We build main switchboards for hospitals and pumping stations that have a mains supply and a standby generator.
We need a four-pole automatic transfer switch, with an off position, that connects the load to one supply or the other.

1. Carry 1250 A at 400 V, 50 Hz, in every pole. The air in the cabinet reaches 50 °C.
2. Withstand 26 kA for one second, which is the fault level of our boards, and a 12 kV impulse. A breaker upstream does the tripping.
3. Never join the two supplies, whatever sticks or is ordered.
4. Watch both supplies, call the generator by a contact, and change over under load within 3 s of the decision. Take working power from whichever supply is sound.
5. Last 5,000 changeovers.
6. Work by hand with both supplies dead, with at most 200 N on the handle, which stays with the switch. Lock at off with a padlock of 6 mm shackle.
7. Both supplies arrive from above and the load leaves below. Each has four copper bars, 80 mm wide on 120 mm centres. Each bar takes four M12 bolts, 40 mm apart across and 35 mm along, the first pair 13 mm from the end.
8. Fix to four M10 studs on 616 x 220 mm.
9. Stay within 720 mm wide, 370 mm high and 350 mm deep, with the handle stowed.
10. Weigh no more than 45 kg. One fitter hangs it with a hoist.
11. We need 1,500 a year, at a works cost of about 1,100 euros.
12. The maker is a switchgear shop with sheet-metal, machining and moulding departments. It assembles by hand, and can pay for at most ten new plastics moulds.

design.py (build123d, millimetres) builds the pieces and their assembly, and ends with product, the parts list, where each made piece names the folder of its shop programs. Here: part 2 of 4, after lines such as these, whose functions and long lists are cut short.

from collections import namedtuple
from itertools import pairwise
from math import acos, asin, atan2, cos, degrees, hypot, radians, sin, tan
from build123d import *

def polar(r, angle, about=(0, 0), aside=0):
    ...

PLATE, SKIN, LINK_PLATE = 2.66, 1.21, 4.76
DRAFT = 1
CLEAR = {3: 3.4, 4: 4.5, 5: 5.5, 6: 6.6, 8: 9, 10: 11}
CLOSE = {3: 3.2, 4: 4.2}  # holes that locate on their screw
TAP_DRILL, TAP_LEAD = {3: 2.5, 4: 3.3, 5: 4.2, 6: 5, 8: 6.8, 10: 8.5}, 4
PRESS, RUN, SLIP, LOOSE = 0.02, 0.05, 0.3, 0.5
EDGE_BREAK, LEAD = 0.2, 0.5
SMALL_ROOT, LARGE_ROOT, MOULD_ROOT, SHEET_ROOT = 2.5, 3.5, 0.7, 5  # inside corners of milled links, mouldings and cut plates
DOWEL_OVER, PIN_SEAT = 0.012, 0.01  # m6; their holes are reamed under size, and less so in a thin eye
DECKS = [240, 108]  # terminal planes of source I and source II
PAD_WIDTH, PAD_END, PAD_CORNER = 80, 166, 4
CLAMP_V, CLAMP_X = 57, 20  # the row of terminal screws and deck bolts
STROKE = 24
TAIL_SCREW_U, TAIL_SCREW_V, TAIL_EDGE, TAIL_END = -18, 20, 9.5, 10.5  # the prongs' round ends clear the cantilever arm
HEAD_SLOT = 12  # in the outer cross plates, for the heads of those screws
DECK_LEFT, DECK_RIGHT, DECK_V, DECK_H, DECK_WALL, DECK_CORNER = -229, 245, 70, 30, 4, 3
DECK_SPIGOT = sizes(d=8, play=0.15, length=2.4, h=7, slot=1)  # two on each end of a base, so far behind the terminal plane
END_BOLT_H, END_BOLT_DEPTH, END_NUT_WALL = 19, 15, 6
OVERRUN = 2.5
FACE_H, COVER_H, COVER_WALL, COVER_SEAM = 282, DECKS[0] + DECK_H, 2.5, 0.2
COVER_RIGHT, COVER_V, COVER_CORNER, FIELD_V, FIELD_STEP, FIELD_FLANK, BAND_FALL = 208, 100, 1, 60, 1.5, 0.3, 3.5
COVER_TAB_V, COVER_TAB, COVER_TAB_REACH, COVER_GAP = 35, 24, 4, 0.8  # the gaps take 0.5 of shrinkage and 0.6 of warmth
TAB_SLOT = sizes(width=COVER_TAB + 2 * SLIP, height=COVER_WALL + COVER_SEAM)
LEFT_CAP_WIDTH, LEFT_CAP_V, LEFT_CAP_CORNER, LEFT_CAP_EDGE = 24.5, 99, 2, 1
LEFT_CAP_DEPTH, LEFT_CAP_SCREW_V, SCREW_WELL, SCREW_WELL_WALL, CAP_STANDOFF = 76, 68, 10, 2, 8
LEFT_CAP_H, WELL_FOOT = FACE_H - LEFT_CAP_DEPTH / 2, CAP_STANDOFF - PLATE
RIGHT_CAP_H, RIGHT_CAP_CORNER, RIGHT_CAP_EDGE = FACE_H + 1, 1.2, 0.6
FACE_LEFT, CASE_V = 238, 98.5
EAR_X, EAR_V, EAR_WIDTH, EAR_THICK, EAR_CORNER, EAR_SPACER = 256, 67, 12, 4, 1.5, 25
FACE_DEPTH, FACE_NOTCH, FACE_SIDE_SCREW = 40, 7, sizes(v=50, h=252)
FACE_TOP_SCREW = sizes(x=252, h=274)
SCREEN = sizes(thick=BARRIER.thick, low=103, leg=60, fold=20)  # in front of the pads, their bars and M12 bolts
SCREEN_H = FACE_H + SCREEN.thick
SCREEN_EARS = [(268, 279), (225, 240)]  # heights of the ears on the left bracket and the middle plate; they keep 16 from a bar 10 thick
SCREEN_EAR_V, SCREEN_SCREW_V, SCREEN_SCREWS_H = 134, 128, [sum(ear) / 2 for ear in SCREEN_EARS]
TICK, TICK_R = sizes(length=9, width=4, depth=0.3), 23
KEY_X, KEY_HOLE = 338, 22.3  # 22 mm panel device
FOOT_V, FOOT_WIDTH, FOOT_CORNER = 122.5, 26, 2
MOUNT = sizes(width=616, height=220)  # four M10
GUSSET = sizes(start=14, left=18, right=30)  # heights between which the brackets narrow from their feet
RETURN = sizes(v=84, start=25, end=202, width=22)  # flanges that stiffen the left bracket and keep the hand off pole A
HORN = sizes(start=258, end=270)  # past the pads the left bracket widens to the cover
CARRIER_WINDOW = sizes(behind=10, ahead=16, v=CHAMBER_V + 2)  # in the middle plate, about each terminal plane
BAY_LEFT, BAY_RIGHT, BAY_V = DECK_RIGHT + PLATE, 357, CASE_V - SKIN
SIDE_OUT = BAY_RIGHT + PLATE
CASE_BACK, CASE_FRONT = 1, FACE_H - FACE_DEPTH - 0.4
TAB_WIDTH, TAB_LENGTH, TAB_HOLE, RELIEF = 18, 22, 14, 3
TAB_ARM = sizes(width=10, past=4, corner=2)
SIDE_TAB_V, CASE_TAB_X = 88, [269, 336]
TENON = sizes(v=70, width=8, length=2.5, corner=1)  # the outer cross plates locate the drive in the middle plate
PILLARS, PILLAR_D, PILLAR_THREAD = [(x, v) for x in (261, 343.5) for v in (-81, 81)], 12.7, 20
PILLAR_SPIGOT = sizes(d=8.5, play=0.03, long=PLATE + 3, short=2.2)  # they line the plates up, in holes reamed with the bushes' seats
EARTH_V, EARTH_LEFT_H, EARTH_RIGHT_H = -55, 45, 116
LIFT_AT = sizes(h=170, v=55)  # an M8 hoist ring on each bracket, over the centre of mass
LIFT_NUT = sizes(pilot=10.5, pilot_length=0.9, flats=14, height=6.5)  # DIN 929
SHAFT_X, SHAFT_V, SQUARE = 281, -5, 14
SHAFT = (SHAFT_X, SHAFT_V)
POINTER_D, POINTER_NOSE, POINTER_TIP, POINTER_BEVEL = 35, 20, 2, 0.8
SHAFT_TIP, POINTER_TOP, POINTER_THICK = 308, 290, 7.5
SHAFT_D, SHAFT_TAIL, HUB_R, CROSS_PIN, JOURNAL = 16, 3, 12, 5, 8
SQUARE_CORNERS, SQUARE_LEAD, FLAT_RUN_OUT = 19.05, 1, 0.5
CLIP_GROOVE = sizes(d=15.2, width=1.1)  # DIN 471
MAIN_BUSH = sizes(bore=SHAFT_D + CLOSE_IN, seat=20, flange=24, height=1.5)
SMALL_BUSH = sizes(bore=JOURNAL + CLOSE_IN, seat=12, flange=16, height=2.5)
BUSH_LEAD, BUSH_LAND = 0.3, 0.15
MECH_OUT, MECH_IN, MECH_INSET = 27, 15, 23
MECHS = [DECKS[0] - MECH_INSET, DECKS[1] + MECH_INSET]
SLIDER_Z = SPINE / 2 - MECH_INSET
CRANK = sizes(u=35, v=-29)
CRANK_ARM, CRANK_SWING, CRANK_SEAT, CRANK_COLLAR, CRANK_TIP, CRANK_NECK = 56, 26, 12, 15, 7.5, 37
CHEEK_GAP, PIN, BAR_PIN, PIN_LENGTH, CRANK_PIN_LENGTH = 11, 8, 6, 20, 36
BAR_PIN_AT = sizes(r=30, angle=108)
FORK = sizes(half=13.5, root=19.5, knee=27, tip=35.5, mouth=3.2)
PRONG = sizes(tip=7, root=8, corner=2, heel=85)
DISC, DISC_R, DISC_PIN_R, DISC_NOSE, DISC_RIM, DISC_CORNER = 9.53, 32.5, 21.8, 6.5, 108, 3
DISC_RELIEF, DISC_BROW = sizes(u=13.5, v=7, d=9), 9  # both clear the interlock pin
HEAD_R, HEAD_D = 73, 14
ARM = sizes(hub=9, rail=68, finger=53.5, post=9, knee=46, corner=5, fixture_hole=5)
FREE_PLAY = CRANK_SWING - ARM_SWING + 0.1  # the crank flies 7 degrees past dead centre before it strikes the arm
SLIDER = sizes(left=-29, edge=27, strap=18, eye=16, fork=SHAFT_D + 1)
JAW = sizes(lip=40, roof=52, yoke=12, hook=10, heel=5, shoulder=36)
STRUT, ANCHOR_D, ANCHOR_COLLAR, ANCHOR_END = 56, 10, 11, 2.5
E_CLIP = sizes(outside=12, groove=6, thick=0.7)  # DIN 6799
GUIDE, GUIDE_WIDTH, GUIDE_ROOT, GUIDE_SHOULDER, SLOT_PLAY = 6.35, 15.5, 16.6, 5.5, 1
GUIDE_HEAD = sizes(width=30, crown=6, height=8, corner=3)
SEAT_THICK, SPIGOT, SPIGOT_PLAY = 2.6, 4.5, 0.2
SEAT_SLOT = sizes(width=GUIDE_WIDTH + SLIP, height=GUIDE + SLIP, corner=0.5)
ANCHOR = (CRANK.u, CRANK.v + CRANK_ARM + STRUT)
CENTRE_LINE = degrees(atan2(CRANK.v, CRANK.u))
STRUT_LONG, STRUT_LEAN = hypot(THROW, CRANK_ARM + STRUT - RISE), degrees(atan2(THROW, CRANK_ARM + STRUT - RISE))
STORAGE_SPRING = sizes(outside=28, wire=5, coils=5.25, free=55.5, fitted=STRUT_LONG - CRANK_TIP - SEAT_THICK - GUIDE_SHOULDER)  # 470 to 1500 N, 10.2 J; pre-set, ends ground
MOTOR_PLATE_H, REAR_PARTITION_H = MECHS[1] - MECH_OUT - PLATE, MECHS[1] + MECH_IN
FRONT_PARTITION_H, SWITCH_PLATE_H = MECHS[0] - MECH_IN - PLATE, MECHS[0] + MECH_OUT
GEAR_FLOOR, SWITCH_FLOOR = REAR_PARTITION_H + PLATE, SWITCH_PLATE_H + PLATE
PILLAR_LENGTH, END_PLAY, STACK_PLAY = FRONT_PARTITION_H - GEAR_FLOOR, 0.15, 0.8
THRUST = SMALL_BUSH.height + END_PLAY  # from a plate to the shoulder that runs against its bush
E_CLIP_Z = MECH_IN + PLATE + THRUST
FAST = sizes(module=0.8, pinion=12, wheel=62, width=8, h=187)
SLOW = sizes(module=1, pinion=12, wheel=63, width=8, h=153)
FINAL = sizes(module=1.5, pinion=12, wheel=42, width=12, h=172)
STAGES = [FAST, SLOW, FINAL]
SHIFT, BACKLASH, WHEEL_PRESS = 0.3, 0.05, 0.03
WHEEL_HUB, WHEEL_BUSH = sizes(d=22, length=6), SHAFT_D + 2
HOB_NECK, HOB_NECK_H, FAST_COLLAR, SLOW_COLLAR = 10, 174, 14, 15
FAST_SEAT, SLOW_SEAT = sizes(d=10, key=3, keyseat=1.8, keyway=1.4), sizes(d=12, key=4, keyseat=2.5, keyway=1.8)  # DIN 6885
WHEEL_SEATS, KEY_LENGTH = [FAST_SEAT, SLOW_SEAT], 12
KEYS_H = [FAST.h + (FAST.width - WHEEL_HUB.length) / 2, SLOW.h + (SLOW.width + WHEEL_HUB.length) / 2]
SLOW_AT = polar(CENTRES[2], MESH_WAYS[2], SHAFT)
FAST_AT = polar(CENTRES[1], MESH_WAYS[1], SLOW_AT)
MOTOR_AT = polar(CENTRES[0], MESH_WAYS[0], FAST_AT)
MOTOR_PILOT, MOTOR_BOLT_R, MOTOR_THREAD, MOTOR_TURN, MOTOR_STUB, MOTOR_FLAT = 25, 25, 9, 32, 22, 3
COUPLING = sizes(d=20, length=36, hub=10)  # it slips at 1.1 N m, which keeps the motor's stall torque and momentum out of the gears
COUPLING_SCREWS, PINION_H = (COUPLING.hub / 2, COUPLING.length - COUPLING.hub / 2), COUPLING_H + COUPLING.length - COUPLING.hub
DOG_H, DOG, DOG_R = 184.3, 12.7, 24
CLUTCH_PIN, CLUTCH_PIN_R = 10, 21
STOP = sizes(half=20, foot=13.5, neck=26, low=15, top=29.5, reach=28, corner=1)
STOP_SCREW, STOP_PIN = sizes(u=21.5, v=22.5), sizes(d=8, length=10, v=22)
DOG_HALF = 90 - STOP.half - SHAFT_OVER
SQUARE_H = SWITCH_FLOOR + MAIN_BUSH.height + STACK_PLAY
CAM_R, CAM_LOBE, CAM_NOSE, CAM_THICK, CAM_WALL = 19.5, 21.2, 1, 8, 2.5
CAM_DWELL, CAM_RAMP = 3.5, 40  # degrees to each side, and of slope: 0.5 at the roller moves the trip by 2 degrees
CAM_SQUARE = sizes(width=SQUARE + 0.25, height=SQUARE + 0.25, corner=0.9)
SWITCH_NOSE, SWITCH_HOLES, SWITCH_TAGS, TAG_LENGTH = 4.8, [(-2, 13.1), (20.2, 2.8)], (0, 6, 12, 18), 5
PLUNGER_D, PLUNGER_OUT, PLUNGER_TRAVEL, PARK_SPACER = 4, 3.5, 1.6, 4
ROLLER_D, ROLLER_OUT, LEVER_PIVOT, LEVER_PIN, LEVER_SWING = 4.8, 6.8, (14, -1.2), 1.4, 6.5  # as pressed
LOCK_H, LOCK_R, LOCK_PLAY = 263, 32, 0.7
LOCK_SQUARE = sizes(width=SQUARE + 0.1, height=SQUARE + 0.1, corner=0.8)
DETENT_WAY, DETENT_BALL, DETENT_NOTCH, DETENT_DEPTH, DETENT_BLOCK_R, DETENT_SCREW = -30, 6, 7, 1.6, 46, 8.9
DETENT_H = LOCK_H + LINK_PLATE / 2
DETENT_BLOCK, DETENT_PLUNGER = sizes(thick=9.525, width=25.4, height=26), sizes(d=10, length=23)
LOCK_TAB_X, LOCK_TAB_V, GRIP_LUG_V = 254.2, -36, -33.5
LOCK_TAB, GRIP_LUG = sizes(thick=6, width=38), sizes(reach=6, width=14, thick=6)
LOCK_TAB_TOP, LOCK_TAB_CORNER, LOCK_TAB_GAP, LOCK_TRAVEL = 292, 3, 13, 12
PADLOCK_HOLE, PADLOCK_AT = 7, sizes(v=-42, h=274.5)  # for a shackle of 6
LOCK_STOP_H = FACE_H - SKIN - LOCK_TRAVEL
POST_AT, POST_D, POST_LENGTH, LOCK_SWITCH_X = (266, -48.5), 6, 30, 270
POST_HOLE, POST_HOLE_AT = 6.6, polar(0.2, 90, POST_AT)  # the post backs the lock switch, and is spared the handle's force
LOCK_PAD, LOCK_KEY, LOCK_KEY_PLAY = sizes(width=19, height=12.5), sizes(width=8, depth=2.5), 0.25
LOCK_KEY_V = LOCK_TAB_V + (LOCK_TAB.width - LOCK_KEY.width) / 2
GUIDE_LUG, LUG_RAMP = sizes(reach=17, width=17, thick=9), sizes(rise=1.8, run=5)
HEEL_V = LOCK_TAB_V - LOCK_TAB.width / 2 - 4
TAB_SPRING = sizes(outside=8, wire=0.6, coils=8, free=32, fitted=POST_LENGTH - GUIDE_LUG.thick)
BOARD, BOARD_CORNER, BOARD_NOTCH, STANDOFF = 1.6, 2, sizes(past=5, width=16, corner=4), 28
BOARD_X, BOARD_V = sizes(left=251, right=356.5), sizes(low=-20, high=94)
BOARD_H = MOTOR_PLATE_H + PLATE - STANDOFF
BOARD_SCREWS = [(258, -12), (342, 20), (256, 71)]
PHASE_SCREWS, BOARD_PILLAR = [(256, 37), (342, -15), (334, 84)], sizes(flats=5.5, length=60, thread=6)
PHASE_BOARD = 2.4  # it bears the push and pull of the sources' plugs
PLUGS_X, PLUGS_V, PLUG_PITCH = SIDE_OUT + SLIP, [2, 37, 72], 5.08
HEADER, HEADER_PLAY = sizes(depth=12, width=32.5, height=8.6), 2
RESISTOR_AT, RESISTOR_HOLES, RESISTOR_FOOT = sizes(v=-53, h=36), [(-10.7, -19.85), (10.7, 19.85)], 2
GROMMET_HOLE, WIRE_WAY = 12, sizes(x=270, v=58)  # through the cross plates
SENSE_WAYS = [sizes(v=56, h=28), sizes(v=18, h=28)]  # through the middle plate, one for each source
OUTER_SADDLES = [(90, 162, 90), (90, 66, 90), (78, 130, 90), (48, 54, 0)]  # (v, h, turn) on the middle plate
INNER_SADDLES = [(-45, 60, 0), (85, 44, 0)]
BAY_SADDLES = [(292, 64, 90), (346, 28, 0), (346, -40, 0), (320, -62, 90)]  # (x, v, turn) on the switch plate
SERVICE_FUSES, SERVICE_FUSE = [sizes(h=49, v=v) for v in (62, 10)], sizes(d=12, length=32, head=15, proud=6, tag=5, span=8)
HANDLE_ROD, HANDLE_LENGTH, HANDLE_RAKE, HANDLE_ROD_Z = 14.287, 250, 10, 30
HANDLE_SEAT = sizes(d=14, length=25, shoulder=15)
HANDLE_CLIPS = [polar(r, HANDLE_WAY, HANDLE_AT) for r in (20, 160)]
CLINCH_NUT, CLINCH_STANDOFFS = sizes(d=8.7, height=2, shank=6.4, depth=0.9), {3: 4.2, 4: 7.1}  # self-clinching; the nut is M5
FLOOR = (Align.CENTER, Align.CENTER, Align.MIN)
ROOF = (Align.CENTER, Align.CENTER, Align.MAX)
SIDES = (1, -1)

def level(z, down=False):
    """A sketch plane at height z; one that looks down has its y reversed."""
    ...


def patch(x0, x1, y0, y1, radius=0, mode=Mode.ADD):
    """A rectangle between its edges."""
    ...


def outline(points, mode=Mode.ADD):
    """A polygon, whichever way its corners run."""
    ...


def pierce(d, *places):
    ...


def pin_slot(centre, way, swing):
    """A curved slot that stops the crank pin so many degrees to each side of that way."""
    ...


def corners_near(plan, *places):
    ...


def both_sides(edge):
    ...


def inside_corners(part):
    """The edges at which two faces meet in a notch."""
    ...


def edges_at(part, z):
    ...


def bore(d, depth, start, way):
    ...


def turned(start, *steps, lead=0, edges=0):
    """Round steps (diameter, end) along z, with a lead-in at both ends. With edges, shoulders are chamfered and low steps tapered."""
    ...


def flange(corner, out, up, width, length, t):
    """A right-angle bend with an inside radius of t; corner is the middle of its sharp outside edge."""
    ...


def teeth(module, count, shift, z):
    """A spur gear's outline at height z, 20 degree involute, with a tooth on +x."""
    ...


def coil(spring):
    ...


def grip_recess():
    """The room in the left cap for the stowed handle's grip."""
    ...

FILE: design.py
def make_left_cap():
    """A cup on the left bracket: x runs out from the wall, z to the left."""
    floor, wells = LEFT_CAP_WIDTH - COVER_WALL, [(0, s * LEFT_CAP_SCREW_V) for s in SIDES]
    with BuildPart() as part:
        with BuildSketch():
            RectangleRounded(LEFT_CAP_DEPTH, 2 * LEFT_CAP_V, LEFT_CAP_CORNER)
        extrude(amount=LEFT_CAP_WIDTH, taper=DRAFT)
        fillet(part.edges().group_by(Axis.Z)[-1], LEFT_CAP_EDGE)
        with BuildSketch():
            RectangleRounded(LEFT_CAP_DEPTH - 2 * COVER_WALL, 2 * (LEFT_CAP_V - COVER_WALL), COVER_WALL / 2)
        extrude(amount=floor, taper=DRAFT, mode=Mode.SUBTRACT)
        with BuildSketch(level(floor, down=True)), Locations(*wells):  # screw wells
            Circle(SCREW_WELL / 2 + SCREW_WELL_WALL)
        extrude(amount=floor - WELL_FOOT, taper=DRAFT)
        fillet(edges_at(part, floor), MOULD_ROOT)
        with BuildSketch(level(LEFT_CAP_WIDTH, down=True)), Locations(*wells):
            Circle(SCREW_WELL / 2)
        extrude(amount=floor - WELL_FOOT, taper=DRAFT, mode=Mode.SUBTRACT)
        with Locations(*wells):
            Cylinder(CLEAR[4] / 2, WELL_FOOT + COVER_WALL, align=FLOOR, mode=Mode.SUBTRACT)
        add(grip_recess(), mode=Mode.SUBTRACT)
    return part.part


def make_right_cap():
    top, right = RIGHT_CAP_H - COVER_H, FACE_LEFT - COVER_SEAM / 2
    with BuildPart() as part:
        with BuildSketch():
            patch(COVER_RIGHT, right, -COVER_V, COVER_V, RIGHT_CAP_CORNER)
        extrude(amount=top, taper=DRAFT)
        fillet(part.edges().group_by(Axis.Z)[-1], RIGHT_CAP_EDGE)
        with BuildSketch():  # ears under the faceplate
            for s in SIDES:
                patch(right - 2 * COVER_WALL, EAR_X + EAR_WIDTH / 2, s * EAR_V - EAR_WIDTH / 2, s * EAR_V + EAR_WIDTH / 2, EAR_CORNER)
        extrude(amount=EAR_THICK, taper=DRAFT)
        with BuildSketch():
            patch(COVER_RIGHT + COVER_WALL, right - COVER_WALL, COVER_WALL - COVER_V, COVER_V - COVER_WALL)
        extrude(amount=top - COVER_WALL, taper=DRAFT, mode=Mode.SUBTRACT)
        with BuildSketch(), Locations(*[(COVER_RIGHT, s * COVER_TAB_V) for s in SIDES]):  # notches for the cover's tabs
            Rectangle(3 * COVER_WALL, TAB_SLOT.width)
        extrude(amount=TAB_SLOT.height, taper=DRAFT, mode=Mode.SUBTRACT)
        fillet(inside_corners(part), MOULD_ROOT)
        with Locations(*[(EAR_X, s * EAR_V) for s in SIDES]):
            Cylinder(CLEAR[4] / 2, EAR_THICK, align=FLOOR, mode=Mode.SUBTRACT)
            Cylinder(POST_D / 2 + LOOSE, SWITCH_FLOOR + EAR_SPACER - COVER_H, align=FLOOR, mode=Mode.SUBTRACT)
    return part.part


def make_faceplate():
    """Its face is at z = 0."""
    right, flat_v = SIDE_OUT + SKIN, CASE_V - 2 * SKIN
    flat_x, tab_z = right - 2 * SKIN, SWITCH_PLATE_H + TAB_HOLE - FACE_H
    with BuildPart() as part:
        with BuildSketch(level(-SKIN)):
            patch(FACE_LEFT, flat_x, -flat_v, flat_v)
            pierce(2 * (HUB_R + LOOSE), SHAFT)
            pierce(KEY_HOLE, (KEY_X, SHAFT_V))
            with Locations((LOCK_TAB_X, LOCK_TAB_V)):
                Rectangle(LOCK_TAB.thick + LOCK_PLAY, LOCK_TAB.width + LOCK_PLAY, mode=Mode.SUBTRACT)
            with Locations((LOCK_TAB_X + (LOCK_TAB.thick + GRIP_LUG.reach) / 2, GRIP_LUG_V)):
                Rectangle(GRIP_LUG.reach + LOCK_PLAY, GRIP_LUG.width + LOCK_PLAY, mode=Mode.SUBTRACT)
        extrude(amount=SKIN)
        for s in SIDES:
            flange(((FACE_LEFT + flat_x) / 2, s * CASE_V, 0), (0, s, 0), (0, 0, -1), flat_x - FACE_LEFT, FACE_DEPTH, SKIN)
        flange((right, 0, 0), (1, 0, 0), (0, 0, -1), 2 * (flat_v - LOOSE), FACE_DEPTH, SKIN)
        bore(CLEAR[4], SKIN, (FACE_TOP_SCREW.x, CASE_V, FACE_TOP_SCREW.h - FACE_H), (0, -1, 0))
        bore(CLEAR[4], SKIN, (CASE_TAB_X[0], -CASE_V, tab_z), (0, 1, 0))
        with BuildSketch(Plane.YZ.offset(SIDE_OUT)):  # its own screws, and notches for the bracket's
            for s in SIDES:
                with Locations((s * FACE_SIDE_SCREW.v, FACE_SIDE_SCREW.h - FACE_H)):
                    Circle(CLEAR[4] / 2)
                patch(s * (SIDE_TAB_V - FACE_NOTCH), s * (CASE_V + FACE_NOTCH), -FACE_DEPTH - FACE_NOTCH, tab_z + FACE_NOTCH, SHEET_ROOT)
        extrude(amount=SKIN, mode=Mode.SUBTRACT)
        # Ticks of II, 0 and I
        with BuildSketch(), Locations(SHAFT), PolarLocations(TICK_R, 3, 0, 270):
            Rectangle(TICK.length, TICK.width)
        extrude(amount=-TICK.depth, mode=Mode.SUBTRACT)
    return part.part


def make_pad_screen():
    """Its face is at z = 0. Both legs have both holes, so that one screen fits above and below; a fold toward the front stiffens its outer edge."""
    t, half = SCREEN.thick, (BAY_LEFT - DECK_LEFT + PLATE) / 2 + SCREEN.thick
    leg_end = PAD_END - 4 * t
    with BuildPart() as part:
        with BuildSketch(level(-t)):
            patch(2 * t - half, half - 2 * t, SCREEN.low, PAD_END - 2 * t)
        extrude(amount=t)
        for s in SIDES:
            flange((s * half, (SCREEN.low + leg_end) / 2, 0), (s, 0, 0), (0, 0, -1), leg_end - SCREEN.low, SCREEN.leg, t)
        flange((0, PAD_END, -t), (0, 1, 0), (0, 0, 1), 2 * (half - 3 * t), SCREEN.fold, t)
        for s in SIDES:
            for h in SCREEN_SCREWS_H:
                bore(CLEAR[4], t, (s * half, SCREEN_SCREW_V, h - SCREEN_H), (-s, 0, 0))
    return part.part


def make_case_half():
    """Top or bottom of the drive with half of its back: y runs out from the wall, z inward."""
    width = BAY_RIGHT - BAY_LEFT - 2 * LOOSE
    with BuildPart() as part:
        with BuildSketch():
            patch(-width / 2, width / 2, CASE_BACK + 2 * SKIN, CASE_FRONT)
            pierce(CLEAR[4], *[(s * (CASE_TAB_X[1] - CASE_TAB_X[0]) / 2, h + PLATE - TAB_HOLE) for s in SIDES for h in (MOTOR_PLATE_H, FRONT_PARTITION_H)])
        extrude(amount=SKIN)
        flange((0, CASE_BACK, 0), (0, -1, 0), (0, 0, 1), width, CASE_V - 0.25, SKIN)
    return part.part


# Frame. In the three upright plates x runs out from the wall and z to the left.

DECK_BOLTS = [(h + a * END_BOLT_H, b * CLAMP_V) for h in DECKS for a in SIDES for b in SIDES]
SIDE_SCREWS = [(h, s * SIDE_TAB_V) for h in (SWITCH_PLATE_H + TAB_HOLE, MOTOR_PLATE_H + PLATE - TAB_HOLE) for s in SIDES]
UNDER_FACEPLATE = [(CASE_FRONT, CASE_V), (CASE_FRONT, BAY_V - SLIP), (FACE_H - 2 * SKIN, BAY_V - SLIP)]


def upright(edge):
    """An outline from its upper edge, the same above and below the centre line."""
    outline(both_sides(edge))


def spigot_holes():
    """Each deck is fixed in h at its upper spigot and in v at its lower. There the front deck is free in h, so that the load links alone space it from the rear one."""
    d, _, _, h, slot = DECK_SPIGOT
    with Locations(*[(deck - h, CLAMP_V) for deck in DECKS]):
        SlotCenterToCenter(slot, d, rotation=90, mode=Mode.SUBTRACT)
    with Locations((DECKS[0] - h, -CLAMP_V)):
        SlotCenterToCenter(slot, d, mode=Mode.SUBTRACT)
    pierce(d, (DECKS[1] - h, -CLAMP_V))


def screen_ears(start, end):
    """Ears above and below, tapped M4 for the pad screens."""
    for s in SIDES:
        patch(start, end, s * (CASE_V - 10), s * SCREEN_EAR_V, 2)
    pierce(4, *[((start + end) / 2, s * SCREEN_SCREW_V) for s in SIDES])


def foot(z, way):
    """The mounting flange, folded along z from the bracket's inner face."""
    flange((0, 0, z), (-1, 0, 0), (0, 0, way), 2 * FOOT_V, FOOT_WIDTH - 2 * FOOT_CORNER, PLATE)
    with BuildSketch(Plane.YZ) as toe:
        patch(-FOOT_V, FOOT_V, z + way * FOOT_WIDTH / 2, z + way * FOOT_WIDTH, FOOT_CORNER)
    extrude(toe.sketch, PLATE)
    for s in SIDES:
        bore(CLEAR[10], PLATE, (0, s * MOUNT.height / 2, z + way * (MOUNT.width - BAY_RIGHT + DECK_LEFT) / 2), (1, 0, 0))


def make_left_bracket():
    edge = RETURN.v - 2 * PLATE
    knees = [(GUSSET.start, FOOT_V), (GUSSET.left, edge), (HORN.start, edge), (HORN.end, LEFT_CAP_V)]
    with BuildPart() as part:
        with BuildSketch() as blank:
            upright([(2 * PLATE, FOOT_V), *knees, (FACE_H, LEFT_CAP_V)])
            fillet(corners_near(blank, *both_sides(knees)), SHEET_ROOT)
            fillet(blank.vertices().group_by(Axis.X)[-1], LEFT_CAP_CORNER)
            pierce(CLEAR[6], *DECK_BOLTS)
            spigot_holes()
            pierce(CLINCH_STANDOFFS[4], *[(LEFT_CAP_H, s * LEFT_CAP_SCREW_V) for s in SIDES])
            pierce(4, *HANDLE_CLIPS)
            pierce(LIFT_NUT.pilot, LIFT_AT)
            pierce(CLEAR[8], (EARTH_LEFT_H, EARTH_V))
            screen_ears(*SCREEN_EARS[0])
            for v in (COVER_TAB_V, -COVER_TAB_V):
                patch(COVER_H - SLIP / 2, COVER_H + TAB_SLOT.height, v - TAB_SLOT.width / 2, v + TAB_SLOT.width / 2, mode=Mode.SUBTRACT)
        extrude(amount=PLATE)
        foot(0, 1)
        for s in SIDES:
            flange(((RETURN.start + RETURN.end) / 2, s * RETURN.v, 0), (0, s, 0), (0, 0, 1), RETURN.end - RETURN.start, RETURN.width, PLATE)
    return part.part


def make_middle_plate():
    with BuildPart() as part:
        with BuildSketch():
            upright([(CASE_BACK, CASE_V), *UNDER_FACEPLATE])
            pierce(CLEAR[6], *DECK_BOLTS)
            spigot_holes()
            with Locations(*[(h + PLATE / 2, s * TENON.v) for h in (SWITCH_PLATE_H, MOTOR_PLATE_H) for s in SIDES]):
                Rectangle(PLATE + SLIP, TENON.width + SLIP, mode=Mode.SUBTRACT)
            pierce(CLEAR[5], *SIDE_SCREWS)
            pierce(GROMMET_HOLE, *[(way.h, way.v) for way in SENSE_WAYS])
            screen_ears(*SCREEN_EARS[1])
            pierce(3, *[(RESISTOR_AT.h - a, RESISTOR_AT.v + b) for a, b in RESISTOR_HOLES], *[(h, v) for v, h, _ in OUTER_SADDLES + INNER_SADDLES])
            for h in DECKS:  # the carriers pass here, and the steel keeps off the decks' seams
                patch(h - CARRIER_WINDOW.behind, h + CARRIER_WINDOW.ahead, -CARRIER_WINDOW.v, CARRIER_WINDOW.v, SHEET_ROOT, Mode.SUBTRACT)
            patch(DECKS[0], FACE_H, *[LOCK_KEY_V + s * (LOCK_KEY.width / 2 + LOCK_KEY_PLAY) for s in SIDES], mode=Mode.SUBTRACT)  # way of the padlock tab's key
            for s in SIDES:
                patch(COVER_H - LOOSE, FACE_H, s * EAR_V - EAR_WIDTH / 2 - LOOSE, s * EAR_V + EAR_WIDTH / 2 + LOOSE, mode=Mode.SUBTRACT)
        extrude(amount=PLATE)
    return part.part


def make_right_bracket():
    knees, seat = [(GUSSET.start, FOOT_V), (GUSSET.right, CASE_V)], BOARD_H - BOARD
    with BuildPart() as part:
        with BuildSketch() as blank:
            upright([(2 * PLATE, FOOT_V), *knees, *UNDER_FACEPLATE])
            fillet(corners_near(blank, *both_sides(knees)), SHEET_ROOT)
            pierce(CLEAR[5], *SIDE_SCREWS)
            pierce(4, *[(FACE_SIDE_SCREW.h, s * FACE_SIDE_SCREW.v) for s in SIDES])
            pierce(LIFT_NUT.pilot, LIFT_AT)
            pierce(CLEAR[8], (EARTH_RIGHT_H, EARTH_V))
            pierce(SERVICE_FUSE.d + SLIP, *SERVICE_FUSES)
            with Locations((seat - HEADER.height / 2, PLUGS_V[1])):  # one window for the three headers
                RectangleRounded(HEADER.height + HEADER_PLAY, PLUGS_V[-1] - PLUGS_V[0] + HEADER.width + HEADER_PLAY, RELIEF / 2, mode=Mode.SUBTRACT)
        extrude(amount=PLATE)
        foot(PLATE, -1)
    return part.part


def in_mechanism(deck, place):
    """Where a place of deck 0's or deck 1's mechanism lies on the cross plates."""
    return SHAFT_X + place[0], SHAFT_V + (place[1] if deck else -place[1])


SIDE_TABS = [((x, s * SIDE_TAB_V), (way, 0)) for x, way in ((BAY_LEFT, -1), (BAY_RIGHT, 1)) for s in SIDES]
CASE_TABS = [((x, s * BAY_V), (0, s)) for x in CASE_TAB_X for s in SIDES]

# Microswitches: the middle of the plunger's foot, the way from it into the case, and the side to which the case runs
ROLLER_SWITCHES = {
    "limit I": (polar(CAM_LOBE + ROLLER_OUT, 90, SHAFT), 90, 1),
    "limit 0": (polar(CAM_LOBE + ROLLER_OUT, 0, SHAFT), 0, -1),
    "limit II": (polar(CAM_LOBE + ROLLER_OUT, -90, SHAFT), -90, -1),
    "park switch": (polar(CLUTCH_PIN_R + CLUTCH_PIN / 2 + ROLLER_OUT, 90, SHAFT), 90, 1),
}
SWITCHES = {"lock switch": ((LOCK_SWITCH_X, HEEL_V - PLUNGER_OUT + PLUNGER_TRAVEL), -90, -1), **ROLLER_SWITCHES}
SWITCH_SCREWS = [polar(y, way, place, -side * x) for place, way, side in SWITCHES.values() for x, y in SWITCH_HOLES]
BAY_SWITCH_SCREWS, PARK_SCREWS = SWITCH_SCREWS[:-2], SWITCH_SCREWS[-2:]
DETENT_SCREWS = [polar(DETENT_BLOCK_R, DETENT_WAY, SHAFT, s * DETENT_SCREW) for s in SIDES]
MOTOR_SCREWS = [polar(MOTOR_BOLT_R, MOTOR_TURN + 90 * k, MOTOR_AT) for k in range(4)]
STOP_SCREWS, STOP_PIN_AT = [(SHAFT_X + s * STOP_SCREW.u, SHAFT_V + STOP_SCREW.v) for s in SIDES], (SHAFT_X, SHAFT_V + STOP_PIN.v)


def cross_plate(deck, outer, holes, tabs=(), up=1):
    """One side of a mechanism. An outer plate has two tenons and slots for the slider's screws, a partition the crank's stop slot."""
    z = 0 if up > 0 else PLATE
    with BuildPart() as part:
        with BuildSketch():
            patch(BAY_LEFT + SLIP, BAY_RIGHT - SLIP, -SIDE_TAB_V - TAB_WIDTH / 2, SIDE_TAB_V + TAB_WIDTH / 2)
            for place, out in tabs:
                with Locations(Location(place, degrees(atan2(out[1], out[0])))):
                    Rectangle(4 * PLATE, TAB_WIDTH + 2 * RELIEF, mode=Mode.SUBTRACT)
                    with GridLocations(0, TAB_WIDTH + RELIEF, 1, 2):
                        SlotCenterToCenter(4 * PLATE + 2 * LOOSE, RELIEF, mode=Mode.SUBTRACT)
            pierce(MAIN_BUSH.seat, SHAFT)
            pierce(SMALL_BUSH.seat, in_mechanism(deck, CRANK), in_mechanism(deck, ANCHOR))
            pierce(PILLAR_SPIGOT.d, *PILLARS)
            pierce(GROMMET_HOLE, WIRE_WAY)
            for d, places in holes:
                pierce(d, *places)
            if outer:
                with Locations(*[(BAY_LEFT, s * TENON.v) for s in SIDES]):
                    RectangleRounded(2 * TENON.length, TENON.width, TENON.corner)
                with Locations(*[(SHAFT_X + TAIL_SCREW_U + STROKE / 2, SHAFT_V + s * TAIL_SCREW_V) for s in SIDES]):
                    SlotCenterToCenter(STROKE + 2 * (OVERRUN - LOOSE), HEAD_SLOT, mode=Mode.SUBTRACT)
            else:
                pin_slot(in_mechanism(deck, CRANK), 90 if deck else -90, CRANK_SWING)
        extrude(amount=PLATE)
        for place, out in tabs:
            flange((*place, z), (*out, 0), (0, 0, up), TAB_WIDTH, TAB_LENGTH, PLATE)
            if not (up > 0 and out[1] > 0):
                bore(CLINCH_NUT.shank if out[0] else 4, PLATE, (*place, z + up * TAB_HOLE), (-out[0], -out[1], 0))
    return part.part


def make_switch_plate():
    holes = [(3, BAY_SWITCH_SCREWS + [(x, v) for x, v, _ in BAY_SADDLES]), (4, [POST_AT, *DETENT_SCREWS, *[(EAR_X, s * EAR_V) for s in SIDES]])]
    x, z = FACE_TOP_SCREW.x, FACE_TOP_SCREW.h - SWITCH_PLATE_H
    left, right = CASE_TAB_X[0] - TAB_WIDTH / 2, CASE_TAB_X[0] + TAB_WIDTH / 2
    with BuildPart() as part:
        add(cross_plate(0, True, holes, SIDE_TABS + CASE_TABS[:2]))
        with BuildSketch(Plane.XZ.offset(-BAY_V)):  # the upper tab reaches over to the faceplate's screw
            patch(left, right, TAB_LENGTH, z)
            patch(x - TAB_ARM.past, right, z - TAB_ARM.width / 2, z + TAB_ARM.width / 2, TAB_ARM.corner)
            pierce(4, (x, z))
        extrude(amount=PLATE)
    return part.part


def make_front_partition():
    holes = [(SMALL_BUSH.seat, [SLOW_AT, FAST_AT, MOTOR_AT]), (CLEAR[6], STOP_SCREWS), (STOP_PIN.d, [STOP_PIN_AT]), (3, PARK_SCREWS)]
    return cross_plate(0, False, holes, CASE_TABS, -1)


def make_rear_partition():
    return cross_plate(1, False, [(SMALL_BUSH.seat, [SLOW_AT, FAST_AT, MOTOR_AT])])


def make_motor_plate():
    holes = [(MOTOR_PILOT + 4 * RUN, [MOTOR_AT]), (CLEAR[5], MOTOR_SCREWS), (CLINCH_STANDOFFS[3], BOARD_SCREWS + PHASE_SCREWS)]
    return cross_plate(1, True, holes, SIDE_TABS + CASE_TABS, -1)


def make_pillar():
    """Each spigot passes through a partition into a spacer."""
    d, play, reach, _ = PILLAR_SPIGOT
    with BuildPart() as part:
        hexagon(PILLAR_D, 0, PILLAR_LENGTH)
        turned(-reach, (d - play, PILLAR_LENGTH + reach), lead=BUSH_LEAD)
        for z, way in ((-reach, 1), (PILLAR_LENGTH + reach, -1)):
            bore(6, PILLAR_THREAD, (0, 0, z), (0, 0, way))
            bore(TAP_DRILL[6], PILLAR_THREAD + TAP_LEAD, (0, 0, z), (0, 0, way))
    return part.part


def make_spacer():
    """Its socket takes the pillar's spigot, and its own spigot the outer plate."""
    (d, play, deep, reach), length = PILLAR_SPIGOT, MECH_OUT + MECH_IN
    with BuildPart() as part:
        turned(0, (PILLAR_D, length), (d - play, length + reach), lead=BUSH_LEAD)
        bore(CLEAR[6], length + reach, (0, 0, 0), (0, 0, 1))
        bore(d, deep, (0, 0, 0), (0, 0, 1))
    return part.part


def bush(hole, seat, collar, height):
    """Its flange stands on z = 0."""
    r, step = seat / 2 + PRESS, BUSH_LEAD - PLATE
    with BuildPart() as part:
        with BuildSketch(Plane.XZ):  # the lead-in ends in a land, which spares the punch a feather edge
            outline([(hole / 2, -PLATE), (r - BUSH_LAND - BUSH_LEAD, -PLATE), (r - BUSH_LAND, step), (r, step), (r, 0), (collar / 2, 0), (collar / 2, height), (hole / 2, height)])
        revolve(axis=Axis.Z)
    return part.part


def make_main_bush():
    return bush(*MAIN_BUSH)


def make_small_bush():
    return bush(*SMALL_BUSH)


# Main shaft and snap mechanisms

# One circlip keeps the clutch wheel on, two locate the shaft on the rear partition alone, and the last keeps the rear bush in
CLIPS_H = [FINAL.h - CLIP_GROOVE.width, GEAR_FLOOR + END_PLAY,
           *[plate - MAIN_BUSH.height - play - CLIP_GROOVE.width for plate, play in ((REAR_PARTITION_H, END_PLAY), (MOTOR_PLATE_H, STACK_PLAY))]]
CROSS_PINS = [(MECHS[0], -135), (DOG_H + DOG / 2, -90), (MECHS[1], 135)]  # height on the shaft, and the way each goes in from


def make_main_shaft():
    """z is the distance from the wall."""
    d, half = SHAFT_D - RUN, (SQUARE - RUN) / 2
    grooves = [step for h in sorted(CLIPS_H) for step in ((d, h), (CLIP_GROOVE.d, h + CLIP_GROOVE.width))]
    with BuildPart() as part:
        turned(CLIPS_H[-1] - SHAFT_TAIL, *grooves, (d, SQUARE_H), (SQUARE_CORNERS, SHAFT_TIP), lead=2 * LEAD)
        with BuildSketch(level(SQUARE_H - FLAT_RUN_OUT)):
            Circle(SQUARE)
            Rectangle(SQUARE - RUN, SQUARE - RUN, mode=Mode.SUBTRACT)
        extrude(amount=SHAFT_TIP - SQUARE_H + FLAT_RUN_OUT, mode=Mode.SUBTRACT)
        for plane in (Plane.XZ, Plane.YZ):  # chamfers on the flats lead the handle on
            with BuildSketch(plane):
                for s in SIDES:
                    outline([(s * half, SHAFT_TIP - SQUARE_LEAD), (s * half, SHAFT_TIP), (s * (half - SQUARE_LEAD), SHAFT_TIP)])
            extrude(amount=SQUARE, both=True, mode=Mode.SUBTRACT)
        for h, way in CROSS_PINS:
            bore(CROSS_PIN, 2 * HUB_R, (*polar(-HUB_R, way), h), (*polar(1, way), 0))
    return part.part


def make_drive_disc():
    """The pin in its nose works the crank's fork; the rim that follows bars the crank while the other deck closes."""
    with BuildPart() as part:
        with BuildSketch() as plan:
            Circle(DISC_R)
            outline([(0, 0), (0, DISC_NOSE), (2 * DISC_R, DISC_NOSE), polar(2 * DISC_R, -DISC_RIM / 2), polar(2 * DISC_R, -DISC_RIM)], Mode.INTERSECT)
            fillet(plan.vertices().sort_by(Axis.Y)[0], DISC_CORNER)
            fillet(corners_near(plan, (DISC_R, DISC_NOSE)), DISC_BROW)
            pierce(DISC_RELIEF.d, (DISC_RELIEF.u, DISC_RELIEF.v))
            Circle(HUB_R)
            fillet(corners_near(plan, polar(HUB_R, -DISC_RIM), (HUB_R, 0)), LARGE_ROOT)
            fillet(corners_near(plan, (DISC_RELIEF.u + DISC_RELIEF.d / 2, DISC_NOSE)), PRONG.corner)
            pierce(SHAFT_D, (0, 0))
            pierce(PIN - PIN_SEAT, (DISC_PIN_R, 0))
        extrude(amount=DISC / 2, both=True)
        bore(CROSS_PIN, 2 * HUB_R, (*polar(-HUB_R, -CENTRE_LINE), 0), (*polar(1, -CENTRE_LINE), 0))
    return part.part


def make_crank_cheek():
    """The arm points along y. Inside, the fork is wide enough for the whole throw; its narrow mouth forces a crank that sticks through to its stop."""
    way = CENTRE_LINE + 180
    flank = lambda s, r, wall=0: polar(r, way + s * FORK.half, aside=s * (PIN / 2 + wall))
    lip = lambda s, wall=0: polar(FORK.tip, way, aside=s * (FORK.mouth + wall))
    back, neck = polar(HUB_R, round(degrees(asin((HUB_R - CRANK_TIP) / CRANK_ARM)))), (-CRANK_TIP, CRANK_NECK)
    throat = [flank(-1, FORK.knee), flank(-1, FORK.root), flank(1, FORK.root), flank(1, FORK.knee)]
    horn, prong = [lip(-1, PRONG.tip), lip(-1)], [lip(1), lip(1, PRONG.tip), flank(1, FORK.knee, PRONG.root)]
    with BuildPart() as part:
        with BuildSketch() as plan:
            outline([back, (CRANK_TIP, CRANK_ARM), (-CRANK_TIP, CRANK_ARM), neck, *horn, *throat, *prong, polar(HUB_R, way + PRONG.heel)])
            fillet(corners_near(plan, *horn, *prong), PRONG.corner)
            fillet(corners_near(plan, neck, *throat), SMALL_ROOT)
            Circle(HUB_R)
            with Locations((0, CRANK_ARM)):
                Circle(CRANK_TIP)
            pierce(CRANK_SEAT, (0, 0))
            pierce(PIN - PIN_SEAT, (0, CRANK_ARM))
            pierce(BAR_PIN, polar(*BAR_PIN_AT))
        extrude(amount=LINK_PLATE)
    return part.part


def make_crank_axle():
    """A cheek is pressed against each side of its collar; the cantilever arm swings on the longer journal."""
    journal, pilot, seat, seat_end = JOURNAL - RUN, CRANK_SEAT - LEAD, CRANK_SEAT + PRESS, CHEEK_GAP / 2 + LINK_PLATE + 2 * LEAD
    with BuildPart() as part:
        turned(EDGE_BREAK - MECH_OUT - PLATE, (journal, SLIDER_Z + LINK_PLATE + END_PLAY), (pilot, -seat_end), (seat, -CHEEK_GAP / 2),
               (CRANK_COLLAR, CHEEK_GAP / 2), (seat, seat_end), (pilot, MECH_IN - THRUST), (journal, MECH_IN + PLATE), lead=LEAD, edges=EDGE_BREAK)
    return part.part


def make_spring_anchor():
    """The trunnion of the spring guide, pressed in up to its shoulder. A clip beyond the partition locates it and keeps that bush in."""
    journal = JOURNAL - RUN
    with BuildPart() as part:
        turned(EDGE_BREAK - MECH_OUT - PLATE, (journal, THRUST - MECH_OUT), (ANCHOR_COLLAR, -GUIDE / 2), (ANCHOR_D + 2 * PRESS, GUIDE / 2 + 2 * LEAD),
               (ANCHOR_D - LEAD, MECH_IN - 2 * LOOSE), (journal, E_CLIP_Z + ANCHOR_END), lead=LEAD, edges=EDGE_BREAK)
        with BuildSketch(Plane.XZ):
            patch(E_CLIP.groove / 2, JOURNAL, E_CLIP_Z, E_CLIP_Z + E_CLIP.thick + RUN)
        revolve(axis=Axis.Z, mode=Mode.SUBTRACT)
    return part.part


def make_spring_guide():
    """The spring bears on its shoulders and centres on its root. The stem runs along y, and its closed slot round the crank pin cages the spring."""
    near, far = STRUT - SLOT_PLAY, STRUT_LONG
    half = [(GUIDE_HEAD.crown / 2, -GUIDE_HEAD.height), (GUIDE_HEAD.width / 2, 0), (GUIDE_HEAD.width / 2, GUIDE_SHOULDER), (GUIDE_ROOT / 2, GUIDE_SHOULDER),
            (GUIDE_ROOT / 2, GUIDE_SHOULDER + SPIGOT), (GUIDE_WIDTH / 2, GUIDE_SHOULDER + 2 * SPIGOT), (GUIDE_WIDTH / 2, far)]
    with BuildPart() as part:
        with BuildSketch() as plan:
            outline(half + [(-x, y) for x, y in half[::-1]])
            fillet([p for p in plan.vertices() if p.Y < GUIDE_SHOULDER / 2], GUIDE_HEAD.corner)
            with Locations((0, far)):
                Circle(GUIDE_WIDTH / 2)
            with Locations((0, (near + far) / 2)):
                SlotCenterToCenter(far - near, PIN + SLOT_PLAY, rotation=90, mode=Mode.SUBTRACT)
            pierce(ANCHOR_D, (0, 0))
        extrude(amount=GUIDE / 2, both=True)
    return part.part

def make_spring_seat():
    """It slides on the guide and bears on the round tips of both cheeks. Its spigot centres the spring's end coil."""
    with BuildPart() as part:
        turned(-SPIGOT, (STORAGE_SPRING.outside - 2 * STORAGE_SPRING.wire - SPIGOT_PLAY, 0), (STORAGE_SPRING.outside, SEAT_THICK), lead=BUSH_LEAD)
        with BuildSketch():
            RectangleRounded(*SEAT_SLOT)
        extrude(amount=SPIGOT, both=True, mode=Mode.SUBTRACT)
    return part.part


def make_storage_spring():
    return coil(STORAGE_SPRING)


def make_cantilever_arm():
    """Loose on the crank axle. The crank pin plays between its shank and its finger, and its round head drives the slider."""
    face = lambda s, r, wall=0: polar(r, 90 + s * FREE_PLAY, aside=s * (PIN / 2 + wall))
    under, far = CRANK_ARM + PIN / 2 + LOOSE, 2 * HEAD_R
    finger = [face(1, ARM.finger), face(1, ARM.finger + ARM.post / 2, ARM.post)]
    with BuildPart() as part:
        with BuildSketch() as plan:
            Circle(ARM.rail)
            outline([(0, 0), polar(ARM.hub, -FREE_PLAY), face(-1, far, ARM.post), face(1, far, ARM.post), *finger[::-1], face(-1, ARM.knee), polar(-ARM.hub / 2, -FREE_PLAY)], Mode.INTERSECT)
            with BuildSketch(mode=Mode.SUBTRACT):
                Circle(under)
                outline([face(-1, ARM.knee), face(-1, far), face(1, far), face(1, ARM.knee / 2)], Mode.INTERSECT)
            fillet(corners_near(plan, *finger), PRONG.corner)
            fillet(corners_near(plan, *[face(s, ARM.rail, ARM.post) for s in SIDES]), ARM.corner)
            Circle(ARM.hub)
            with Locations((0, HEAD_R)):
                Circle(HEAD_D / 2)
            fillet(corners_near(plan, (0, ARM.hub), face(-1, ARM.knee), *[place for s in SIDES for place in (face(s, under), (s * HEAD_D / 3, ARM.rail))]), SMALL_ROOT)
            pierce(JOURNAL, (0, 0))
            pierce(ARM.fixture_hole, (0, HEAD_R))
        extrude(amount=LINK_PLATE)
    return part.part


def make_slider():
    """Screwed to the carrier's tail astride the main shaft; its jaw takes the head of the arm. Drawn closed."""
    left, edge = SLIDER.left, SLIDER.edge
    near, far = (CRANK.u - STROKE / 2 - s * (HEAD_D + SLIP) / 2 for s in SIDES)
    strap_end, right, top = left + SLIDER.strap, far + JAW.hook, JAW.roof + JAW.yoke
    jaw = [(near, JAW.lip), (near, JAW.roof), (far, JAW.roof), (far, JAW.lip), (right, JAW.lip), (right, top), (JAW.heel, top), (left, JAW.shoulder)]
    with BuildPart() as part:
        with BuildSketch() as plan:
            outline([(left, -edge), (strap_end, -edge), polar(SLIDER.eye, -45, (OVERRUN, 0)), (strap_end, 0), (strap_end, JAW.lip), *jaw])
            fillet(corners_near(plan, (left, -edge), (strap_end, -edge), *jaw), SMALL_ROOT)
            fillet(corners_near(plan, (strap_end, JAW.lip)), ARM.corner)
            with Locations((OVERRUN, 0)):
                Circle(SLIDER.eye)
            patch(left, OVERRUN, 0, SLIDER.eye)
            fillet(corners_near(plan, (strap_end, SLIDER.eye)), SMALL_ROOT)
            with Locations((OVERRUN - STROKE, 0)):
                SlotCenterToCenter(2 * STROKE, SLIDER.fork, mode=Mode.SUBTRACT)
            pierce(6, *[(TAIL_SCREW_U, s * TAIL_SCREW_V) for s in SIDES])
        extrude(amount=LINK_PLATE)
    return part.part


# Gears and clutch. In the three pinion shafts z is the distance from the wall.


def pinion(stage):
    module, count, _, width, h = STAGES[stage]
    extrude(teeth(module, count, SHIFT, h - 1), width + 2)


def parallel_key(stage, middle=0, mode=Mode.ADD):
    """The key of a wheel's seat as it lies on +x, or its keyseat."""
    seat, width, sunk, _ = WHEEL_SEATS[stage]
    with BuildSketch(Plane((seat / 2 - sunk, 0, middle), (0, 0, 1), (1, 0, 0))) as plan:
        SlotOverall(KEY_LENGTH, width)
    extrude(plan.sketch, width, mode=mode)


def make_motor_pinion():
    """It runs in both partitions; a flexible slip coupling drives its tail, so the motor need not be in line with it."""
    with BuildPart() as part:
        turned(PINION_H, (JOURNAL - RUN, FRONT_PARTITION_H + PLATE), lead=LEAD)
        pinion(0)
        with Locations((MOTOR_FLAT + 1, 0, PINION_H)):
            Box(2, JOURNAL, COUPLING.hub, align=FLOOR, mode=Mode.SUBTRACT)
    return part.part


def make_fast_layshaft():
    with BuildPart() as part:
        turned(REAR_PARTITION_H, (JOURNAL - RUN, GEAR_FLOOR + THRUST), (HOB_NECK, HOB_NECK_H), (FAST_COLLAR, FAST.h - WHEEL_HUB.length),
               (FAST_SEAT.d + WHEEL_PRESS, FRONT_PARTITION_H - THRUST), (JOURNAL - RUN, FRONT_PARTITION_H + PLATE), lead=LEAD, edges=EDGE_BREAK)
        pinion(1)
        parallel_key(0, KEYS_H[0], Mode.SUBTRACT)
    return part.part


def make_slow_layshaft():
    with BuildPart() as part:
        turned(REAR_PARTITION_H, (JOURNAL - RUN, GEAR_FLOOR + THRUST), (SLOW_SEAT.d + WHEEL_PRESS, SLOW.h + SLOW.width + WHEEL_HUB.length),
               (SLOW_COLLAR, FRONT_PARTITION_H - THRUST), (JOURNAL - RUN, FRONT_PARTITION_H + PLATE), lead=LEAD, edges=EDGE_BREAK)
        pinion(2)
        parallel_key(1, KEYS_H[1], Mode.SUBTRACT)
    return part.part


def wheel(stage):
    module, _, count, width, _ = STAGES[stage]
    seat, key, _, keyway = WHEEL_SEATS[stage]
    with BuildPart() as part:
        extrude(teeth(module, count, -SHIFT, 0), width)
        turned(0, (WHEEL_HUB.d, width + WHEEL_HUB.length), lead=LEAD)
        with BuildSketch():
            Circle(seat / 2)
            patch(0, seat / 2 + keyway, -key / 2, key / 2)
        extrude(amount=width + WHEEL_HUB.length, mode=Mode.SUBTRACT)
    return part.part


def make_fast_wheel():
    return wheel(0)


def make_slow_wheel():
    return wheel(1)


def make_clutch_wheel():
    with BuildPart() as part:
        extrude(teeth(FINAL.module, FINAL.wheel, -SHIFT, 0), FINAL.width)
        bore(WHEEL_BUSH, FINAL.width, (0, 0, 0), (0, 0, 1))
        bore(CLUTCH_PIN - PRESS, FINAL.width, (0, CLUTCH_PIN_R, 0), (0, 0, 1))
    return part.part


def make_clutch_dog():
    with BuildPart() as part:
        with BuildSketch() as plan:
            Circle(DOG_R)
            outline([(0, 0), polar(2 * DOG_R, -DOG_HALF), (2 * DOG_R, 0), polar(2 * DOG_R, DOG_HALF)], Mode.INTERSECT)
            Circle(HUB_R)
            fillet(corners_near(plan, *[polar(HUB_R, s * DOG_HALF) for s in SIDES]), LARGE_ROOT)
            pierce(SHAFT_D, (0, 0))
        extrude(amount=DOG)
        bore(CROSS_PIN, 2 * HUB_R, (0, -HUB_R, DOG / 2), (0, 1, 0))
    return part.part


def make_stop_block():
    """About the main shaft. The dog meets the flanks of its nose; a pin takes the shear, and two screws far apart the tilt."""
    half = [polar(STOP.foot, 90 - STOP.half), polar(STOP.neck, 90 - STOP.half), (STOP_SCREW.u, STOP.low), (STOP.reach, STOP.low), (STOP.reach, STOP.top)]
    with BuildPart() as part:
        with BuildSketch() as plan:
            outline(half + [(-x, y) for x, y in half[::-1]])
            fillet(plan.vertices(), STOP.corner)
            pierce(6, *[(s * STOP_SCREW.u, STOP_SCREW.v) for s in SIDES])
            pierce(STOP_PIN.d, (0, STOP_PIN.v))
        extrude(amount=LINK_PLATE)
    return part.part


# Switch bay


def make_limit_cam():
    """A drum on a web, with two steep ramps up to a short dwell; its square hub reaches up to the lock disc."""
    height, web = LOCK_H - SQUARE_H, CAM_THICK - CAM_WALL / 2
    crests = [polar(CAM_LOBE, 90 - s * CAM_DWELL) for s in SIDES]
    feet = [polar(CAM_R, 90 - s * (90 + CAM_RAMP), crest) for s, crest in zip(SIDES, crests)]
    with BuildPart() as part:
        with BuildSketch() as plan:
            Circle(CAM_LOBE)
            outline([*feet, (0, crests[0][1] + crests[0][0] * tan(radians(CAM_RAMP)))], Mode.INTERSECT)
            fillet(corners_near(plan, *crests), CAM_NOSE)
            Circle(CAM_R)
            fillet(corners_near(plan, *[polar(CAM_R, 90 - s * CAM_RAMP / 2) for s in SIDES]), SMALL_ROOT)
        extrude(amount=CAM_THICK, taper=DRAFT / 2)
        with BuildSketch():
            Circle(CAM_R - CAM_WALL)
        extrude(amount=CAM_THICK - CAM_WALL, taper=DRAFT, mode=Mode.SUBTRACT)
        for down, length in ((True, web), (False, height - web)):
            with BuildSketch(level(web, down)):
                RectangleRounded(SQUARE + 2 * CAM_WALL, SQUARE + 2 * CAM_WALL, CAM_WALL)
            extrude(amount=length, taper=DRAFT)
        fillet(inside_corners(part), MOULD_ROOT)
        with BuildSketch():
            RectangleRounded(*CAM_SQUARE)
        extrude(amount=height, taper=DRAFT / 2, mode=Mode.SUBTRACT)
    return part.part


def make_lock_disc():
    """Three notches index the shaft; the fourth lets the padlock tab through at 0 only."""
    u, v = LOCK_TAB_X + LOCK_TAB.thick / 2 + LOCK_PLAY - SHAFT_X, LOCK_TAB_V + LOCK_TAB.width / 2 + LOCK_PLAY - SHAFT_V
    with BuildPart() as part:
        with BuildSketch():
            Circle(LOCK_R)
            RectangleRounded(*LOCK_SQUARE, mode=Mode.SUBTRACT)
            with PolarLocations(LOCK_R - DETENT_DEPTH + DETENT_NOTCH / 2, 3, DETENT_WAY, 270):
                Circle(DETENT_NOTCH / 2, mode=Mode.SUBTRACT)
            with Locations(Rot(0, 0, 90)):
                patch(u - LOCK_R, u, v - LOCK_R, v, LOCK_SQUARE.corner, Mode.SUBTRACT)
        extrude(amount=LINK_PLATE)
    return part.part


def make_pointer():
    """Its hub holds lock disc and cam on the square. z is the distance from the wall."""
    hub, flank = LOCK_H + LINK_PLATE, degrees(acos(POINTER_D / 2 / POINTER_NOSE))
    with BuildPart() as part:
        with BuildSketch(level(POINTER_TOP - POINTER_THICK)) as plan:
            Circle(POINTER_D / 2)
            outline([(0, 0), polar(POINTER_D / 2, 180 - flank), (-POINTER_NOSE, 0), polar(POINTER_D / 2, 180 + flank)])
            fillet(plan.vertices().sort_by(Axis.X)[0], POINTER_TIP)
        extrude(amount=POINTER_THICK)
        chamfer(part.edges().group_by(Axis.Z)[-1], POINTER_BEVEL)
        turned(hub, (2 * HUB_R, POINTER_TOP - POINTER_THICK))
        with Locations((0, 0, hub)):
            Box(SQUARE, SQUARE, POINTER_TOP - hub, align=FLOOR, mode=Mode.SUBTRACT)
        bore(4, POINTER_D, (0, 0, POINTER_TOP - POINTER_THICK / 2), (0, -1, 0))
    return part.part


def make_detent_block():
    with BuildPart() as part:
        Box(*DETENT_BLOCK, align=FLOOR)
        bore(DETENT_PLUNGER.d, DETENT_BLOCK.thick, (-DETENT_BLOCK.thick / 2, 0, DETENT_H - SWITCH_FLOOR), (1, 0, 0))
        for s in SIDES:
            bore(CLEAR[4], DETENT_BLOCK.height, (0, s * DETENT_SCREW, 0), (0, 0, 1))
    return part.part


def make_padlock_tab():
    """The lock disc runs in its gap. Pulled out, its heel stands in the disc's notch and its eye shows. z is the distance from the wall."""
    left, right = LOCK_TAB_X - LOCK_TAB.thick / 2, LOCK_TAB_X + LOCK_TAB.thick / 2
    low, high = LOCK_TAB_V - LOCK_TAB.width / 2, LOCK_TAB_V + LOCK_TAB.width / 2
    with BuildPart() as part:
        with BuildSketch(Plane.YZ.offset(left)) as side:
            patch(low, high, SWITCH_FLOOR, LOCK_TAB_TOP)
            fillet(side.vertices().group_by(Axis.Y)[-1], LOCK_TAB_CORNER)
            patch(HEEL_V, low, SWITCH_FLOOR, LOCK_STOP_H)
            pierce(2 * SMALL_ROOT, (low, LOCK_STOP_H + SMALL_ROOT))
            patch(high - LOCK_TAB_GAP, high + LOCK_TAB_GAP, LOCK_H - LOCK_PLAY, LOCK_H + LINK_PLATE + LOCK_PLAY, SMALL_ROOT, Mode.SUBTRACT)
            pierce(PADLOCK_HOLE, PADLOCK_AT)
        extrude(amount=LOCK_TAB.thick)
        with BuildSketch(Plane.YZ.offset(right)):  # guide lug, with a ramp for the lock switch
            edge, top = HEEL_V + GUIDE_LUG.width, SWITCH_FLOOR + GUIDE_LUG.thick
            outline([(HEEL_V + LUG_RAMP.rise, SWITCH_FLOOR), (edge, SWITCH_FLOOR), (edge, top), (HEEL_V, top), (HEEL_V, SWITCH_FLOOR + LUG_RAMP.run)])
        extrude(amount=GUIDE_LUG.reach)
        bore(POST_HOLE, GUIDE_LUG.thick, (*POST_HOLE_AT, SWITCH_FLOOR), (0, 0, 1))
        with BuildSketch(level(SWITCH_FLOOR)):  # a pad and a key lead the 3 kN of a forced handle into the middle plate
            pad = BAY_LEFT + LOCK_KEY_PLAY
            patch(pad, left, high - LOCK_PAD.width, high)
            patch(pad - LOCK_KEY.depth, pad, high - LOCK_KEY.width, high)
        extrude(amount=LOCK_PAD.height)
        with Locations((right + GRIP_LUG.reach / 2, GRIP_LUG_V, LOCK_TAB_TOP)):
            Box(*GRIP_LUG, align=ROOF)
    return part.part


def make_tab_spring():
    return coil(TAB_SPRING)


def make_control_board():
    """Its parts face the wall, so y runs down. The switch loom passes through its notch."""
    with BuildPart() as part:
        with BuildSketch():
            patch(*BOARD_X, -BOARD_V.low, -BOARD_V.high, BOARD_CORNER)
            with Locations((BOARD_X.left, -WIRE_WAY.v)):
                RectangleRounded(2 * (WIRE_WAY.x + BOARD_NOTCH.past - BOARD_X.left), BOARD_NOTCH.width, BOARD_NOTCH.corner, mode=Mode.SUBTRACT)
            pierce(CLOSE[3], *[(x, -v) for x, v in BOARD_SCREWS + PHASE_SCREWS])
        extrude(amount=BOARD)
    return part.part


def make_phase_board():
    """Each source has one half of it: inlet, dividers for all three phases, 12 V supply, and the relay that feeds the motor."""
    with BuildPart() as part:
        with BuildSketch():
            patch(*BOARD_X, *BOARD_V, BOARD_CORNER)
            pierce(CLOSE[3], *PHASE_SCREWS)
        extrude(amount=PHASE_BOARD)
    return part.part


# Handle

ROD_IN_HUB = Pos(0, 0, HANDLE_ROD_Z) * Rot(0, 90 - HANDLE_RAKE, 0) * Pos(0, 0, HANDLE_SEAT.shoulder)
